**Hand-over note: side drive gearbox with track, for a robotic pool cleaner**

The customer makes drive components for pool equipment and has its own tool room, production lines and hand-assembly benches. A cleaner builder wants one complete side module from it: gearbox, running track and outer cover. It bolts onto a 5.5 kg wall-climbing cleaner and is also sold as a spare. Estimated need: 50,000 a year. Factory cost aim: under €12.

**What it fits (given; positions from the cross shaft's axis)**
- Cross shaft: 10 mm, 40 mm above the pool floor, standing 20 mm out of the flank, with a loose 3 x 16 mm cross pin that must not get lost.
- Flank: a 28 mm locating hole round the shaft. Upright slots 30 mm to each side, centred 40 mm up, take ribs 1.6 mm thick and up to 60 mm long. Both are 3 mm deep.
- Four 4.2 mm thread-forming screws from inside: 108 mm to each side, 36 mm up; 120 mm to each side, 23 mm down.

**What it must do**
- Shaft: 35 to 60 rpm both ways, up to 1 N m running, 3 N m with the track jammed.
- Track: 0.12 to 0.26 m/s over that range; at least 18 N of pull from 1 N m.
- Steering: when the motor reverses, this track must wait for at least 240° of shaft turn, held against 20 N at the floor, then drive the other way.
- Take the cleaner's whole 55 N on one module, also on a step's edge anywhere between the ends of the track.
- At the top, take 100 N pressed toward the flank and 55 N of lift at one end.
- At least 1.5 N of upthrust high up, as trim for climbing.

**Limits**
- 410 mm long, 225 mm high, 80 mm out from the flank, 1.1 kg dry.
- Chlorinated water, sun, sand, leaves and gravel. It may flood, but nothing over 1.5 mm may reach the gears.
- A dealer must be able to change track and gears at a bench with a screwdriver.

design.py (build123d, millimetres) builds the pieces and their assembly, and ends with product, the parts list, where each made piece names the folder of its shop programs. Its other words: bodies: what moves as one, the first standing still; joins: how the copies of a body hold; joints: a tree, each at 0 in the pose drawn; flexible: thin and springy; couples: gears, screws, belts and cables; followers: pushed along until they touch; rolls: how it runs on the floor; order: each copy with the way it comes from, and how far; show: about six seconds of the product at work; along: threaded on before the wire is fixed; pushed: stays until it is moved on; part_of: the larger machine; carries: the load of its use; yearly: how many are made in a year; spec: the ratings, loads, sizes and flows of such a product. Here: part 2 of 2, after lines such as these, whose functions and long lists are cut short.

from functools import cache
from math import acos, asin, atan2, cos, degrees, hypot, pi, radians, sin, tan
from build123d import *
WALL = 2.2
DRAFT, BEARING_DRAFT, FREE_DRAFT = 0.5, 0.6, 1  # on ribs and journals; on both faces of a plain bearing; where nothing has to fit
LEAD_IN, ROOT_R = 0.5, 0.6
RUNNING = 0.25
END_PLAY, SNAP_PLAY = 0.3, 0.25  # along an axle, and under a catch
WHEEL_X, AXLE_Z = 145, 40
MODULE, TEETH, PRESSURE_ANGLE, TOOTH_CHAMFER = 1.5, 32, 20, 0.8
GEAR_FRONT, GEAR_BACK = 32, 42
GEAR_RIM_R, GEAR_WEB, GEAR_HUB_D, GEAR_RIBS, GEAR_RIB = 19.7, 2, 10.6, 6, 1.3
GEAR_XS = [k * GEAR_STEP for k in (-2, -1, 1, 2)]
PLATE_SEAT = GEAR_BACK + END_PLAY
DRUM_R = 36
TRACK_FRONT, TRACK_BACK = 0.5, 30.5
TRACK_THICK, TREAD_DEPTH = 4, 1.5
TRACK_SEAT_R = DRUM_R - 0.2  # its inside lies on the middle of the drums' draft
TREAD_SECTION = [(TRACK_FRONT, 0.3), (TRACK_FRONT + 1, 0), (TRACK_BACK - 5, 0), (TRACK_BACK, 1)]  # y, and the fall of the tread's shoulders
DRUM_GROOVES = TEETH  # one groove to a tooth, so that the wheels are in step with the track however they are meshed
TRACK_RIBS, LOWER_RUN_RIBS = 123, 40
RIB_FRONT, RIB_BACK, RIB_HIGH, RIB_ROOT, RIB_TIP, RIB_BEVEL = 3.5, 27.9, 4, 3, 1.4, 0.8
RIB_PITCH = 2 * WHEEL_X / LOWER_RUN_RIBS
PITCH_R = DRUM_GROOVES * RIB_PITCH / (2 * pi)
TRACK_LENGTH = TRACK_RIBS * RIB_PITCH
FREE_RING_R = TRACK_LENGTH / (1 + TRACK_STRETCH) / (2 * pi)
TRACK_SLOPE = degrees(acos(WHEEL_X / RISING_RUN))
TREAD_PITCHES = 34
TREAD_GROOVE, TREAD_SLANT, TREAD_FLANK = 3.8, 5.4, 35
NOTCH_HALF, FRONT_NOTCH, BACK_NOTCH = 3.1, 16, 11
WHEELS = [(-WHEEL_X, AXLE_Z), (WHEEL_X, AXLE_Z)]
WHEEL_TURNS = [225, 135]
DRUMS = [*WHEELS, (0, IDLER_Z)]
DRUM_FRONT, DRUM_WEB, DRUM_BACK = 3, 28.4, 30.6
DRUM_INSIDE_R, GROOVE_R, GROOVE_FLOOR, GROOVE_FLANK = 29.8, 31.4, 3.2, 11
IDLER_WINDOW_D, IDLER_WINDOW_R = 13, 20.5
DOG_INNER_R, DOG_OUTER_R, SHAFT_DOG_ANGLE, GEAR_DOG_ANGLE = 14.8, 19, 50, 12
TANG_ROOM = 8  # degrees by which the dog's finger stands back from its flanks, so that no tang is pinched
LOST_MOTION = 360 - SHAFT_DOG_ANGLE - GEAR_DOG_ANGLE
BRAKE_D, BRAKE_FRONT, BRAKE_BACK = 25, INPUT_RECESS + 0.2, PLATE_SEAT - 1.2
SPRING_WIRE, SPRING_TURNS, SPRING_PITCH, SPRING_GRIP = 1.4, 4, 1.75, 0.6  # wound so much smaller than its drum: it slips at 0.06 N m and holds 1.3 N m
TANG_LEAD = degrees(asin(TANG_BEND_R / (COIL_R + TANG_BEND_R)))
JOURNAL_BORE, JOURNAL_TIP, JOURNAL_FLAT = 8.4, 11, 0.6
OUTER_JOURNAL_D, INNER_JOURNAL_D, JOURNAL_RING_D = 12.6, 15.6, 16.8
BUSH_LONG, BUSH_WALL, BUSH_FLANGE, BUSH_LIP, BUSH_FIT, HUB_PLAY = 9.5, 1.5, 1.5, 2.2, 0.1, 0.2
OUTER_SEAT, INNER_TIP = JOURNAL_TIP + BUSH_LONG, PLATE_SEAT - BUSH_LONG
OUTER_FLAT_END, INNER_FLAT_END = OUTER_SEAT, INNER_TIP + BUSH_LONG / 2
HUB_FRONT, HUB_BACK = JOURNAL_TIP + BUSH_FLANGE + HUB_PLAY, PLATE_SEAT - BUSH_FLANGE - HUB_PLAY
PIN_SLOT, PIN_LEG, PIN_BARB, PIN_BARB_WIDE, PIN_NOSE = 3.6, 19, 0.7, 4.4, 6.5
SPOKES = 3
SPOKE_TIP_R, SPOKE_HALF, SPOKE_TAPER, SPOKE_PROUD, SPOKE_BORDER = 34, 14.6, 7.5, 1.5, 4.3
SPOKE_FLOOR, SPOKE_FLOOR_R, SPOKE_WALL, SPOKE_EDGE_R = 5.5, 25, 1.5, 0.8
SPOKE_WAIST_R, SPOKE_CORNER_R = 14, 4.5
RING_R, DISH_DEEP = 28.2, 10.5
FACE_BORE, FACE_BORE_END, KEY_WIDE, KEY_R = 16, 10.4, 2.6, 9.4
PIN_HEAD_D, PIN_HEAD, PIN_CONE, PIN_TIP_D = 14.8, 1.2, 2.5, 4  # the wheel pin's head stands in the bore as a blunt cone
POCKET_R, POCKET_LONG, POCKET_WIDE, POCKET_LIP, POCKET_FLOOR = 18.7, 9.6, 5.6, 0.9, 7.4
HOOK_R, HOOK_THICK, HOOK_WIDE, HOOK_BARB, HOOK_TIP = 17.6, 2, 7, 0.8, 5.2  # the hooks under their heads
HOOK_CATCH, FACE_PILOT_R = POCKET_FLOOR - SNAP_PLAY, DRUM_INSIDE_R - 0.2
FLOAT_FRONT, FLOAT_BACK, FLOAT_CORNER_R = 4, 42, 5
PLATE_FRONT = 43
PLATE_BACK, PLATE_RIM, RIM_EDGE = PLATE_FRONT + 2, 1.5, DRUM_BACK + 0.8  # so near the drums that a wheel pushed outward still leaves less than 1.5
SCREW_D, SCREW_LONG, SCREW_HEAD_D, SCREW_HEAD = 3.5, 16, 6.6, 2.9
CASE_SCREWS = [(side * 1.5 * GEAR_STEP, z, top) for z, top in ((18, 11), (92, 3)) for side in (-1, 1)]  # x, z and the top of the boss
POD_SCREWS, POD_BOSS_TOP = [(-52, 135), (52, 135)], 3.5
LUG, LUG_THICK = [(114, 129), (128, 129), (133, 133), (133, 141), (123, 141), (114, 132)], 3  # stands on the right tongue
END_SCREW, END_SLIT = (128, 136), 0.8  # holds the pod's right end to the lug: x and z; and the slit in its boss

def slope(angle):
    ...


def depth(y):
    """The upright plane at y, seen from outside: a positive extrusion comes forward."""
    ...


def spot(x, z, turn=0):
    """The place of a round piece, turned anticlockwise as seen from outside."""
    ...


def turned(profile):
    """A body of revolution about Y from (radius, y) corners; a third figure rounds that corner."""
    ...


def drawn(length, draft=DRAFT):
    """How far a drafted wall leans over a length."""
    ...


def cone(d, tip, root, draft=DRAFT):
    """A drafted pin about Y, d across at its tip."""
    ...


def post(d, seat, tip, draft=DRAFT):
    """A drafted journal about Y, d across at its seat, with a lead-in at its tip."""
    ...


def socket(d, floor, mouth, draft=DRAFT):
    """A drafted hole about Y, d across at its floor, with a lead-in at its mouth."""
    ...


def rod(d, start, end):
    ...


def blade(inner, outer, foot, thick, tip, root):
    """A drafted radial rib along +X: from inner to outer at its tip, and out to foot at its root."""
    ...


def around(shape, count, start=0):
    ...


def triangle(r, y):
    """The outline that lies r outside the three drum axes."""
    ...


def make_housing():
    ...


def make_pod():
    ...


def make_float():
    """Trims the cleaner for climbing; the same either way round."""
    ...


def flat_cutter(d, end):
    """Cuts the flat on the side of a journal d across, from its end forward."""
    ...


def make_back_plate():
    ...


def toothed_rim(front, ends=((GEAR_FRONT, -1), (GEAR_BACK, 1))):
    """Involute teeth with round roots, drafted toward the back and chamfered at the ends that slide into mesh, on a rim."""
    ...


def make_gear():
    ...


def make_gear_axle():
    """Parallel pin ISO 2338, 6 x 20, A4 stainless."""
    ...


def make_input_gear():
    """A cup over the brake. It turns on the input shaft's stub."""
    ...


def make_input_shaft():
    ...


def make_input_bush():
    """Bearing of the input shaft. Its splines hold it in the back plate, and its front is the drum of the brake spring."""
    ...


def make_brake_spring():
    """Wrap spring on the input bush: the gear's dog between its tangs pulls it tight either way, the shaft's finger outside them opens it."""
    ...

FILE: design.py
# Wheels and idler

def hub_bore(grown=0.0):
    """The two lands that turn on the bushes; each narrows inward as its bush does."""
    outer, inner = ((d + RUNNING) / 2 + BUSH_WALL + grown for d in (OUTER_JOURNAL_D, INNER_JOURNAL_D))
    return turned([(0, HUB_FRONT), (outer + LEAD_IN, HUB_FRONT), (outer, HUB_FRONT + LEAD_IN), (outer - drawn(OUTER_SEAT - HUB_FRONT - LEAD_IN, BEARING_DRAFT), OUTER_SEAT),
                   (inner - drawn(HUB_BACK - LEAD_IN - DRUM_BACK - 1, BEARING_DRAFT), DRUM_BACK + 1), (inner, HUB_BACK - LEAD_IN), (inner + LEAD_IN, HUB_BACK), (0, HUB_BACK)])


def drum():
    """The grooved drum for the track's ribs, with the web that is also its back flange, and the hub that turns on two bushes."""
    long = DRUM_WEB - DRUM_FRONT
    outer, inner = ((d + RUNNING) / 2 + BUSH_WALL for d in (OUTER_JOURNAL_D, INNER_JOURNAL_D))
    with BuildPart() as body:
        add(turned([(0, DRUM_WEB), (DRUM_INSIDE_R - drawn(long, 1.5 * DRAFT), DRUM_WEB, ROOT_R), (DRUM_INSIDE_R, DRUM_FRONT), (DRUM_R - drawn(DRUM_BACK - DRUM_FRONT, 1.5 * DRAFT), DRUM_FRONT), (DRUM_R, DRUM_BACK), (0, DRUM_BACK)]))
        with BuildSketch(depth(DRUM_WEB)):
            floor, mouth = GROOVE_FLOOR / 2, GROOVE_FLOOR / 2 + (DRUM_R + 1 - GROOVE_R) * slope(GROOVE_FLANK)
            with PolarLocations(0, DRUM_GROOVES):
                Polygon((GROOVE_R, -floor), (DRUM_R + 1, -mouth), (DRUM_R + 1, mouth), (GROOVE_R, floor), align=None)
        extrude(amount=long, taper=-DRAFT, mode=Mode.SUBTRACT)
        add(turned([(0, HUB_FRONT), (outer + 2, HUB_FRONT), (outer + 2.2, OUTER_SEAT), (inner + 1.8, DRUM_WEB), (inner + 2.2, DRUM_BACK), (inner + 2, HUB_BACK), (0, HUB_BACK)]))
        add(around(blade(outer + 1, DRUM_INSIDE_R + 0.5, DRUM_INSIDE_R + 0.5, GEAR_RIB, HUB_FRONT + 2, DRUM_WEB + 1), SPOKES, 180 / SPOKES))
        add(hub_bore(), mode=Mode.SUBTRACT)
    return body.part


def hook():
    """Holds the wheel face by the floor of an oblong pocket."""
    outer, lean = HOOK_R + HOOK_THICK, (DRUM_WEB - HOOK_TIP) * slope(DRAFT)
    with BuildPart() as arm:
        with BuildSketch():
            Polygon((HOOK_R + lean, DRUM_WEB + 1), (HOOK_R, HOOK_CATCH), (HOOK_R - HOOK_BARB, HOOK_CATCH), (HOOK_R - HOOK_BARB, HOOK_CATCH - 0.6),
                    (HOOK_R + 0.2, HOOK_TIP), (outer, HOOK_TIP), (outer + 3 * lean, DRUM_WEB + 1), align=None)
        extrude(amount=HOOK_WIDE, both=True)
        add(blade(HOOK_R - 2, outer + 2, outer + 2, HOOK_WIDE, HOOK_TIP, DRUM_WEB + 1), mode=Mode.INTERSECT)
    return arm.part


def hook_window():
    """The way of the steel that forms a hook's barb."""
    with BuildPart() as window:
        for y, inner, outer, wide in ((HOOK_CATCH, HOOK_R - 1.8, HOOK_R + 0.1, HOOK_WIDE + 0.4), (DRUM_BACK + 1, HOOK_R - 4, HOOK_R + 1.4, HOOK_WIDE + 3)):
            with BuildSketch(depth(y)):
                with Locations((inner, 0)):
                    Rectangle(outer - inner, wide, align=(Align.MIN, Align.CENTER))
        loft()
    return window.part


@cache
def make_wheel():
    with BuildPart() as wheel:
        add(drum())
        add(around(hook_window(), SPOKES), mode=Mode.SUBTRACT)
        add(around(hook(), SPOKES))
        # Gear on the back
        add(toothed_rim(DRUM_BACK, [(GEAR_BACK, 1)]) - cone(2 * GEAR_RIM_R, DRUM_BACK, GEAR_BACK, FREE_DRAFT))
    return wheel.part


def spokes(y, tip_r, inset):
    """The outline of the three spokes, inset from their outer edge."""
    half = SPOKE_HALF - inset
    with BuildSketch(depth(y)) as outline:
        with PolarLocations(0, SPOKES):
            Polygon((0, -half), (40, -half + 40 * slope(SPOKE_TAPER)), (40, half - 40 * slope(SPOKE_TAPER)), (0, half), align=None)
        Circle(tip_r, mode=Mode.INTERSECT)
        fillet(outline.vertices().filter_by(lambda v: hypot(v.X, v.Y) < tip_r - 1), SPOKE_WAIST_R + inset)
        fillet(outline.vertices().filter_by(lambda v: hypot(v.X, v.Y) > tip_r - 0.01), SPOKE_CORNER_R - inset / 2)
    return outline.sketch


def dish(back):
    """All that lies behind the rim and the bowl between the spokes, or behind their inner face."""
    if back:
        return turned([(0, DISH_DEEP + 1.8), (17, DISH_DEEP + 1.8), (24.5, 9.4), (FACE_PILOT_R - 0.04, 5),
                       (FACE_PILOT_R, DRUM_FRONT), (DRUM_R + 5, DRUM_FRONT), (DRUM_R + 5, 20), (0, 20)])
    with BuildPart() as body:
        with BuildSketch():
            with BuildLine():
                Polyline((DRUM_R, 15), (DRUM_R, 0.9), (DRUM_R - 0.9, 0), (RING_R + 0.9, 0), (RING_R, 0.9), (RING_R - 0.4, 4))
                ThreePointArc((RING_R - 0.4, 4), (22.5, 8.4), (15, DISH_DEEP))
                Polyline((15, DISH_DEEP), (0, DISH_DEEP), (0, 15), (DRUM_R, 15))
            make_face()
        revolve(axis=Axis.Y)
    return body.part


def spoke_hollow(grown):
    """The sunk field inside the spokes' raised border."""
    return Solid.make_loft([spokes(-SPOKE_PROUD, SPOKE_TIP_R - SPOKE_BORDER + grown * 0.6, SPOKE_BORDER - grown).wire(),
                            spokes(SPOKE_FLOOR + grown * 1.2, SPOKE_FLOOR_R + grown * 0.6, SPOKE_BORDER + 1 - grown).wire()], ruled=True)


@cache
def make_wheel_face():
    floor_back = SPOKE_FLOOR + 1.2 * SPOKE_WALL
    with BuildPart() as face:
        add(dish(False))
        loft([spokes(-SPOKE_PROUD, SPOKE_TIP_R, 0), spokes(14, SPOKE_TIP_R + 0.8, -1)], ruled=True)
        add(dish(True), mode=Mode.SUBTRACT)
        add(spoke_hollow(0), mode=Mode.SUBTRACT)
        fillet(face.edges().group_by(Axis.Y)[0], SPOKE_EDGE_R)
        # Cored from behind
        room = Solid.make_loft([spokes(0.3, SPOKE_TIP_R - 2, SPOKE_WALL).wire(), spokes(15, SPOKE_TIP_R - 1.5, SPOKE_WALL - 1).wire()], ruled=True)
        add(room - spoke_hollow(SPOKE_WALL), mode=Mode.SUBTRACT)
        # Oblong pockets with a low lip, and a window for each hook
        with BuildSketch(depth(SPOKE_FLOOR - 0.6)):
            with PolarLocations(POCKET_R, SPOKES):
                RectangleRounded(POCKET_WIDE + 2 * POCKET_LIP, POCKET_LONG + 2 * POCKET_LIP, 2.2)
        extrude(amount=SPOKE_FLOOR - 0.6 - POCKET_FLOOR - SPOKE_WALL)
        with BuildSketch(depth(POCKET_FLOOR)):
            with PolarLocations(POCKET_R, SPOKES):
                RectangleRounded(POCKET_WIDE, POCKET_LONG, 1.3)
        extrude(amount=3, mode=Mode.SUBTRACT)
        with BuildSketch(depth(POCKET_FLOOR)):
            with PolarLocations(HOOK_R + 1.5, SPOKES):
                Rectangle(3.2, HOOK_WIDE + 0.5)
        extrude(amount=-SPOKE_WALL, mode=Mode.SUBTRACT)
        # Centre bore with its two key notches
        add(cone(2 * KEY_R + 2, FACE_BORE_END, floor_back - 0.5))
        add(cone(FACE_BORE - 0.2, FACE_BORE_END, 0), mode=Mode.SUBTRACT)
        with BuildSketch(depth(floor_back)):
            Rectangle(2 * KEY_R, KEY_WIDE)
        extrude(amount=2, mode=Mode.SUBTRACT)
    return face.part


def flanged_bush(journal_d, seat, flange, flat_end):
    """A wearing sleeve that stands still on its journal, from the seat forward, so that the acetal hub never runs on glass fibres."""
    r, tip = journal_d / 2 + BUSH_WALL, seat - BUSH_LONG
    with BuildPart() as bush:
        add(post(2 * r, *((flange + BUSH_FLANGE, seat) if flange == tip else (flange, tip)), BEARING_DRAFT))
        add(rod(2 * (r + BUSH_LIP), flange, flange + BUSH_FLANGE))
        add(socket(journal_d + BUSH_FIT - 2 * drawn(BUSH_LONG), tip, seat) - Pos(BUSH_FIT, -LEAD_IN, 0) * flat_cutter(journal_d, flat_end), mode=Mode.SUBTRACT)
    return bush.part


@cache
def make_outer_bush():
    return flanged_bush(OUTER_JOURNAL_D, OUTER_SEAT, JOURNAL_TIP, OUTER_FLAT_END)


@cache
def make_inner_bush():
    return flanged_bush(INNER_JOURNAL_D, PLATE_SEAT, PLATE_SEAT - BUSH_FLANGE, INNER_FLAT_END)


@cache
def make_wheel_pin():
    """Its head keeps the outer bush, and so the wheel, on the journal; its two legs snap behind the back plate under a thumb."""
    r, catch = (JOURNAL_BORE - 0.2) / 2, PLATE_BACK + SNAP_PLAY
    barb, top = JOURNAL_BORE / 2 + (PLATE_BACK - JOURNAL_TIP) * slope(DRAFT) + PIN_BARB, JOURNAL_TIP - PIN_HEAD
    with BuildPart() as pin:
        add(turned([(0, top - PIN_CONE), (PIN_TIP_D / 2, top - PIN_CONE), (PIN_HEAD_D / 2, top), (PIN_HEAD_D / 2, JOURNAL_TIP), (r, JOURNAL_TIP),
                    (r, catch), (barb, catch), (barb, catch + 0.8), (r - 0.8, catch + PIN_NOSE), (0, catch + PIN_NOSE)]))
        # Slot between the legs, broken by a bridge; flats let the barbs pass the bore
        bridge = catch - PIN_LEG - 1
        with BuildSketch():
            for start, end in ((JOURNAL_TIP + 0.1, bridge - 1), (bridge + 1, catch + 2 * PIN_NOSE)):
                with Locations((0, (start + end) / 2)):
                    SlotOverall(end - start, PIN_SLOT, rotation=90)
        extrude(amount=barb + 1, both=True, taper=-1, mode=Mode.SUBTRACT)
        with BuildSketch(depth(catch - 1)):
            Rectangle(2 * barb + 2, 2 * barb + 2)
            Rectangle(2 * barb + 2, PIN_BARB_WIDE, mode=Mode.SUBTRACT)
        extrude(amount=-PIN_NOSE - 1, mode=Mode.SUBTRACT)
    return pin.part


@cache
def make_idler():
    """Carries the top of the track inside the pod."""
    with BuildPart() as idler:
        add(drum())
        with BuildSketch(depth(DRUM_BACK)):
            with PolarLocations(IDLER_WINDOW_R, 2 * SPOKES, 90 / SPOKES):
                Circle(IDLER_WINDOW_D / 2)
        extrude(amount=DRUM_BACK - DRUM_WEB, mode=Mode.SUBTRACT)
    return idler.part


# Track

def on_track(along, r):
    """The plane that touches the track so far along its pitch line from the middle of the lower run, r from the drum axes: y across, z outward."""
    along = (along + WHEEL_X) % TRACK_LENGTH
    corners, heading = [*DRUMS, DRUMS[0]], 0.0
    for (x0, z0), (x1, z1), wrap in zip(corners, corners[1:], (180 - TRACK_SLOPE, 2 * TRACK_SLOPE, 180 - TRACK_SLOPE)):
        run = hypot(x1 - x0, z1 - z0)
        straight = min(along, run)
        heading += min((along - straight) / PITCH_R, radians(wrap))
        along -= run + PITCH_R * radians(wrap)
        if along < 0:
            break
    outward = Vector(sin(heading), 0, -cos(heading))
    centre = Vector(x0 + (x1 - x0) * straight / run, 0, z0 + (z1 - z0) * straight / run)
    return Plane(centre + outward * r, x_dir=(-cos(heading), 0, -sin(heading)), z_dir=outward)


def on_ring(along, r):
    """The same plane on the track as it is moulded: a round ring about Y, shorter by its stretch."""
    heading = 2 * pi * along / TRACK_LENGTH
    outward = Vector(sin(heading), 0, -cos(heading))
    return Plane(outward * (FREE_RING_R + r - PITCH_R), x_dir=(-cos(heading), 0, -sin(heading)), z_dir=outward)


def ring(r, y):
    """The outline on that ring which comes to lie r from the drum axes."""
    with BuildSketch(depth(y)) as outline:
        Circle(FREE_RING_R + r - PITCH_R)
    return outline.sketch


def tread_groove(hand):
    """A slanted groove right across the tread."""
    with BuildPart() as groove:
        for y, x in ((TRACK_FRONT - 1, hand * TREAD_SLANT / 2), (TRACK_BACK + 1, -hand * TREAD_SLANT / 2)):
            floor, mouth = TREAD_GROOVE / 2 - TREAD_DEPTH * slope(TREAD_FLANK), TREAD_GROOVE / 2 + 0.3 * slope(TREAD_FLANK)
            with BuildSketch(depth(y)):
                Polygon((x - floor, -TREAD_DEPTH), (x + floor, -TREAD_DEPTH), (x + mouth, 0.3), (x - mouth, 0.3), align=None)
        loft()
    return groove.part


def tread_notch(edge, deep):
    """The round-ended notch in the broad end of a tread block."""
    with BuildPart() as notch:
        for z in (-TREAD_DEPTH, 0.3):
            with BuildSketch(Plane.XY.offset(z)):
                with Locations((0, edge)):
                    Ellipse(deep + z, NOTCH_HALF + z * slope(TREAD_FLANK), rotation=90 if edge > TRACK_FRONT else -90)
        loft()
    return notch.part


def track_rib():
    """Drives in the drums' grooves; its bevelled ends find their way between the flanges."""
    with BuildPart() as tooth:
        for z, wide, inset in ((0.5, RIB_ROOT + 0.2, -0.1), (-RIB_HIGH, RIB_TIP, RIB_BEVEL)):
            with BuildSketch(Plane.XY.offset(z)):
                with Locations((0, (RIB_FRONT + RIB_BACK) / 2)):
                    Rectangle(wide, RIB_BACK - RIB_FRONT - 2 * inset)
        loft()
    return tooth.part


def track_band(outline, place):
    """The band with its tread and ribs, along an outline."""
    outside, tooth = DRUM_R + TRACK_THICK, track_rib()
    pattern = [tread_notch(TRACK_FRONT, FRONT_NOTCH), tread_groove(-1), tread_notch(TRACK_BACK, BACK_NOTCH), tread_groove(1)]
    cuts = TREAD_PITCHES * len(pattern)
    with BuildPart() as track:
        loft([outline(outside - fall, y) for y, fall in TREAD_SECTION], ruled=True)
        extrude(outline(TRACK_SEAT_R, TRACK_BACK), amount=TRACK_BACK - TRACK_FRONT, mode=Mode.SUBTRACT)
        add([place((k + 1.1) * TRACK_LENGTH / cuts, outside) * pattern[k % len(pattern)] for k in range(cuts)], mode=Mode.SUBTRACT)
        add([place(k * RIB_PITCH, TRACK_SEAT_R) * tooth for k in range(TRACK_RIBS)])
    return track.part


@cache
def make_track():
    """As it lies stretched over the three drums."""
    return track_band(triangle, on_track)


def free_track():
    """As it leaves its mould."""
    return track_band(ring, on_ring)


@cache
def make_screw():
    """Pan-head screw for plastics, 3.5 x 16, A4 stainless."""
    with BuildPart() as screw:
        with BuildSketch(Plane.XZ):
            Polygon((0, -SCREW_LONG), (SCREW_D / 10, -SCREW_LONG), (SCREW_D / 2, 0.8 * SCREW_D - SCREW_LONG), (SCREW_D / 2, 0), (SCREW_HEAD_D / 2, 0), (SCREW_HEAD_D / 2, 1.7), (2.2, SCREW_HEAD), (0, SCREW_HEAD), align=None)
        revolve(axis=Axis.Z)
        with BuildSketch(Plane.XY.offset(SCREW_HEAD)):
            Rectangle(3.8, 0.9)
            Rectangle(0.9, 3.8)
        extrude(amount=-1.7, mode=Mode.SUBTRACT)
    return screw.part


HALF_TOOTH = 180 / TEETH
DOG_LAG = (SHAFT_DOG_ANGLE + GEAR_DOG_ANGLE) / 2 + 0.3  # the dogs stand flank to flank, ready to drive
TANG_LAG = GEAR_DOG_ANGLE / 2 + TANG_ROOM - 2.8  # and the finger lies against the first tang
COIL_BACK = BRAKE_BACK - END_PLAY - SPRING_WIRE / 2
wheel_places = [spot(*at, turn) for at, turn in zip(WHEELS, WHEEL_TURNS)]

if __name__ == "__main__":
    assembly = Compound(children=[
        Location() * make_housing(),  # Housing-1
        Location() * make_pod(),  # Pod-1
        *[Location((0, (FLOAT_FRONT + FLOAT_BACK) / 2, 0), (0, 0, turn)) * make_float() for turn in (180, 0)],  # Float
        Location() * make_back_plate(),  # Back plate-1
        spot(0, AXLE_Z) * make_input_bush(),  # Input bush-1
        spot(0, AXLE_Z, HALF_TOOTH - TANG_LAG + TANG_LEAD) * Location((0, COIL_BACK, 0), (90, 0, 0)) * make_brake_spring(),  # Brake spring-1
        spot(0, AXLE_Z, HALF_TOOTH - DOG_LAG) * make_input_shaft(),  # Input shaft-1
        spot(0, AXLE_Z, HALF_TOOTH) * make_input_gear(),  # Input gear-1
        *[spot(x, AXLE_Z, turn) * make_gear() for x, turn in zip(GEAR_XS, (HALF_TOOTH, 0, 0, HALF_TOOTH))],  # Gear
        *[Location((x, GEAR_FRONT, AXLE_Z), (-90, 0, 0)) * make_gear_axle() for x in GEAR_XS],  # Gear axle
        *[place * make_wheel() for place in wheel_places],  # Wheel
        *[place * make_wheel_face() for place in wheel_places],  # Wheel face
        *[spot(*at) * make_outer_bush() for at in DRUMS],  # Outer bush
        *[spot(*at) * make_inner_bush() for at in DRUMS],  # Inner bush
        *[spot(*at) * make_wheel_pin() for at in WHEELS],  # Wheel pin
        spot(*DRUMS[2], HALF_TOOTH) * make_idler(),  # Idler-1
        Location() * make_track(),  # Track-1
        *[Location((x, top + WALL, z), (-90, 0, 0)) * make_screw() for x, z, top in CASE_SCREWS],  # Case screw
        *[Location((x, POD_BOSS_TOP + WALL, z), (-90, 0, 0)) * make_screw() for x, z in POD_SCREWS],  # Pod screw
        *[Location((side * END_SCREW[0], PLATE_FRONT + LUG_THICK, END_SCREW[1]), (-90, 0, 0)) * make_screw() for side in (-1, 1)],  # End screw
    ])

GREY, BLACK, WHITE = "#858586 plastic", "black plastic", "white plastic"
BACK, FRONT = [0, 1, 0], [0, -1, 0]
GEAR_NAMES = ["left outer gear", "left inner gear", "right inner gear", "right outer gear"]
AXES = {"input shaft": (0, AXLE_Z), "brake spring": (0, AXLE_Z), "input gear": (0, AXLE_Z), **{name: (x, AXLE_Z) for name, x in zip(GEAR_NAMES, GEAR_XS)},
        "left wheel": WHEELS[0], "right wheel": WHEELS[1], "idler": DRUMS[2]}

# The module has no motor, board or cable: they lie in the cleaner's sealed motor block.
product = {
    "name": "Pool cleaner side drive gearbox with track",
    "yearly": 50000,  # an estimate, for new cleaners and spares together
    # The cleaner keeps the module upright and props its pod; the cross shaft, its pin and the four mounting screws are the cleaner's.
    "part_of": "robotic pool cleaner",
    # All acetal is a copolymer grade for chlorinated water, UV-stabilised where it is black; the foam is closed-cell EVA, and the TPU a polyether grade.
    "pieces": {
        "Housing": {"folder": "housing", "material": "ASA", "finish": GREY},
        "Pod": {"folder": "pod", "material": "ASA", "finish": GREY},
        "Float": {"folder": "float", "material": "foam", "finish": "light grey plastic"},
        "Back plate": {"folder": "back_plate", "material": "PP-GF30", "finish": BLACK},
        "Input shaft": {"folder": "input_shaft", "material": "PBT-GF30", "finish": BLACK},
        "Input bush": {"folder": "input_bush", "material": "acetal (POM)", "finish": WHITE},
        "Brake spring": {"folder": "brake_spring", "material": "stainless spring steel 301", "finish": "stainless steel", "flexible": True},
        "Input gear": {"folder": "input_gear", "material": "acetal (POM)", "finish": WHITE},
        "Gear": {"folder": "gear", "material": "acetal (POM)", "finish": WHITE},
        "Gear axle": {"bought": "ISO2338 6x20", "material": "stainless steel 316", "finish": "stainless steel"},
        "Wheel": {"folder": "wheel", "material": "acetal (POM)", "finish": BLACK},
        "Wheel face": {"folder": "wheel_face", "material": "acetal (POM)", "finish": BLACK},
        "Outer bush": {"folder": "outer_bush", "material": "HDPE", "finish": BLACK},
        "Inner bush": {"folder": "inner_bush", "material": "HDPE", "finish": BLACK},
        "Wheel pin": {"folder": "wheel_pin", "material": "acetal (POM)", "finish": BLACK},
        "Idler": {"folder": "idler", "material": "acetal (POM)", "finish": BLACK},
        "Track": {"folder": "track", "material": "TPU", "finish": "black rubber"},
        "Case screw": {"bought": "TAPPING 3.5x16", "material": "stainless steel 316", "finish": "stainless steel"},
        "Pod screw": {"bought": "TAPPING 3.5x16", "material": "stainless steel 316", "finish": "stainless steel"},
        "End screw": {"bought": "TAPPING 3.5x16", "material": "stainless steel 316", "finish": "stainless steel"},
    },
    "bodies": {
        "frame": ["Back plate-1"],
        "input shaft": ["Input shaft-1"],
        "brake spring": ["Brake spring-1"],
        "input gear": ["Input gear-1"],
        **{name: [f"Gear-{k}"] for k, name in enumerate(GEAR_NAMES, 1)},
        "left wheel": ["Wheel-1", "Wheel face-1"],
        "right wheel": ["Wheel-2", "Wheel face-2"],
        "idler": ["Idler-1"],
    },
    "joins": [
        *[[f"Gear axle-{k}", "Back plate-1", "press"] for k in (1, 2, 3, 4)],
        *[[f"Wheel face-{k}", f"Wheel-{k}", "snap"] for k in (1, 2)],
        *[[f"Wheel pin-{k}", "Back plate-1", "snap"] for k in (1, 2)],
        *[[f"Float-{k}", "Pod-1", "press"] for k in (1, 2)],
    ],
    "joints": [{"name": name, "type": "hinge", "on": "frame", "moves": name, "at": [x, GEAR_FRONT, z], "axis": FRONT} for name, (x, z) in AXES.items()],
    "followers": [{"joint": "input gear", "between": ["Input gear-1", "Input shaft-1"], "pushed": True},
                  {"joint": "brake spring", "between": ["Brake spring-1", "Input shaft-1"], "pushed": True}],
    "couples": [
        {"follows": "left inner gear", "drive": "input gear", "ratio": -1, "between": ["Gear-2", "Input gear-1"]},
        {"follows": "right inner gear", "drive": "input gear", "ratio": -1, "between": ["Gear-3", "Input gear-1"]},
        {"follows": "left outer gear", "drive": "left inner gear", "ratio": -1, "between": ["Gear-1", "Gear-2"]},
        {"follows": "right outer gear", "drive": "right inner gear", "ratio": -1, "between": ["Gear-4", "Gear-3"]},
        {"follows": "left wheel", "drive": "left outer gear", "ratio": -1, "between": ["Wheel-1", "Gear-1"]},
        {"follows": "right wheel", "drive": "right outer gear", "ratio": -1, "between": ["Wheel-2", "Gear-4"]},
        {"follows": "idler", "drive": "left wheel", "ratio": 1, "between": ["Wheel-1", "Idler-1"], "belt": "Track-1"},
        {"follows": "idler", "drive": "right wheel", "ratio": 1, "between": ["Wheel-2", "Idler-1"], "belt": "Track-1"},
    ],
    "rolls": {"along": [1, 0, 0], "wheels": [["left wheel", "Wheel-1"], ["right wheel", "Wheel-2"]], "driven_by": "left wheel"},
    "carries": [{"on": ["Back plate-1"], "newtons": 55}],

    "order": [
        {"put": ["Back plate-1"]},
        {"put": [f"Gear axle-{k}" for k in (1, 2, 3, 4)], "from": FRONT, "travel": 55},
        {"put": ["Input bush-1"], "from": FRONT, "travel": 55},
        {"put": ["Brake spring-1"], "from": FRONT, "travel": 45},
        {"put": ["Input shaft-1"], "from": FRONT, "travel": 55},
        {"put": ["Input gear-1"], "from": FRONT, "travel": 45},
        {"put": ["Gear-2", "Gear-3"], "from": FRONT, "travel": 45},
        {"put": ["Gear-1", "Gear-4"], "from": FRONT, "travel": 45},
        {"put": [f"Inner bush-{k}" for k in (1, 2, 3)], "from": FRONT, "travel": 45},
        {"put": ["Wheel-1", "Wheel-2", "Idler-1"], "from": FRONT, "travel": 45},
        {"put": [f"Outer bush-{k}" for k in (1, 2, 3)], "from": FRONT, "travel": 25},
        {"put": ["Wheel pin-1", "Wheel pin-2"], "from": FRONT, "travel": 55},
        {"put": ["Track-1"], "from": FRONT, "travel": 35},  # stretched on three fingers, and slid into the drums' open grooves
        {"put": ["Wheel face-1", "Wheel face-2"], "from": FRONT, "travel": 20},
        {"group": "pod", "steps": [{"put": ["Pod-1"]}, {"put": ["Float-1", "Float-2"], "from": BACK, "travel": 60}]},
        {"group": "cover", "steps": [
            {"put": ["Housing-1"]},
            {"put": ["@pod"], "from": FRONT, "travel": 80},
            {"put": ["Pod screw-1", "Pod screw-2"], "from": BACK, "travel": 65}]},
        {"put": ["@cover"], "from": FRONT, "travel": 65},
        {"put": [f"Case screw-{k}" for k in (1, 2, 3, 4)], "from": BACK, "travel": 70},
        {"put": ["End screw-1", "End screw-2"], "from": BACK, "travel": 40},
    ],
    # It drives forward; on reversing, the brake spring holds the track while the dog goes round to its other flank.
    "show": [{"move": {"input shaft": 540}, "seconds": 2.5, "steady": True}, {"move": {"input shaft": -LOST_MOTION}, "seconds": 4, "steady": True}],
    "spec": {
        "grams": 900,
        "size": [370, None, 203],
        "use": "outdoor, wet",
        "loads": [{"joint": "input shaft", "newton_metres": 3}],  # an estimate, with the track jammed; it runs at up to 1 N m and 35 to 60 rpm
    },
}
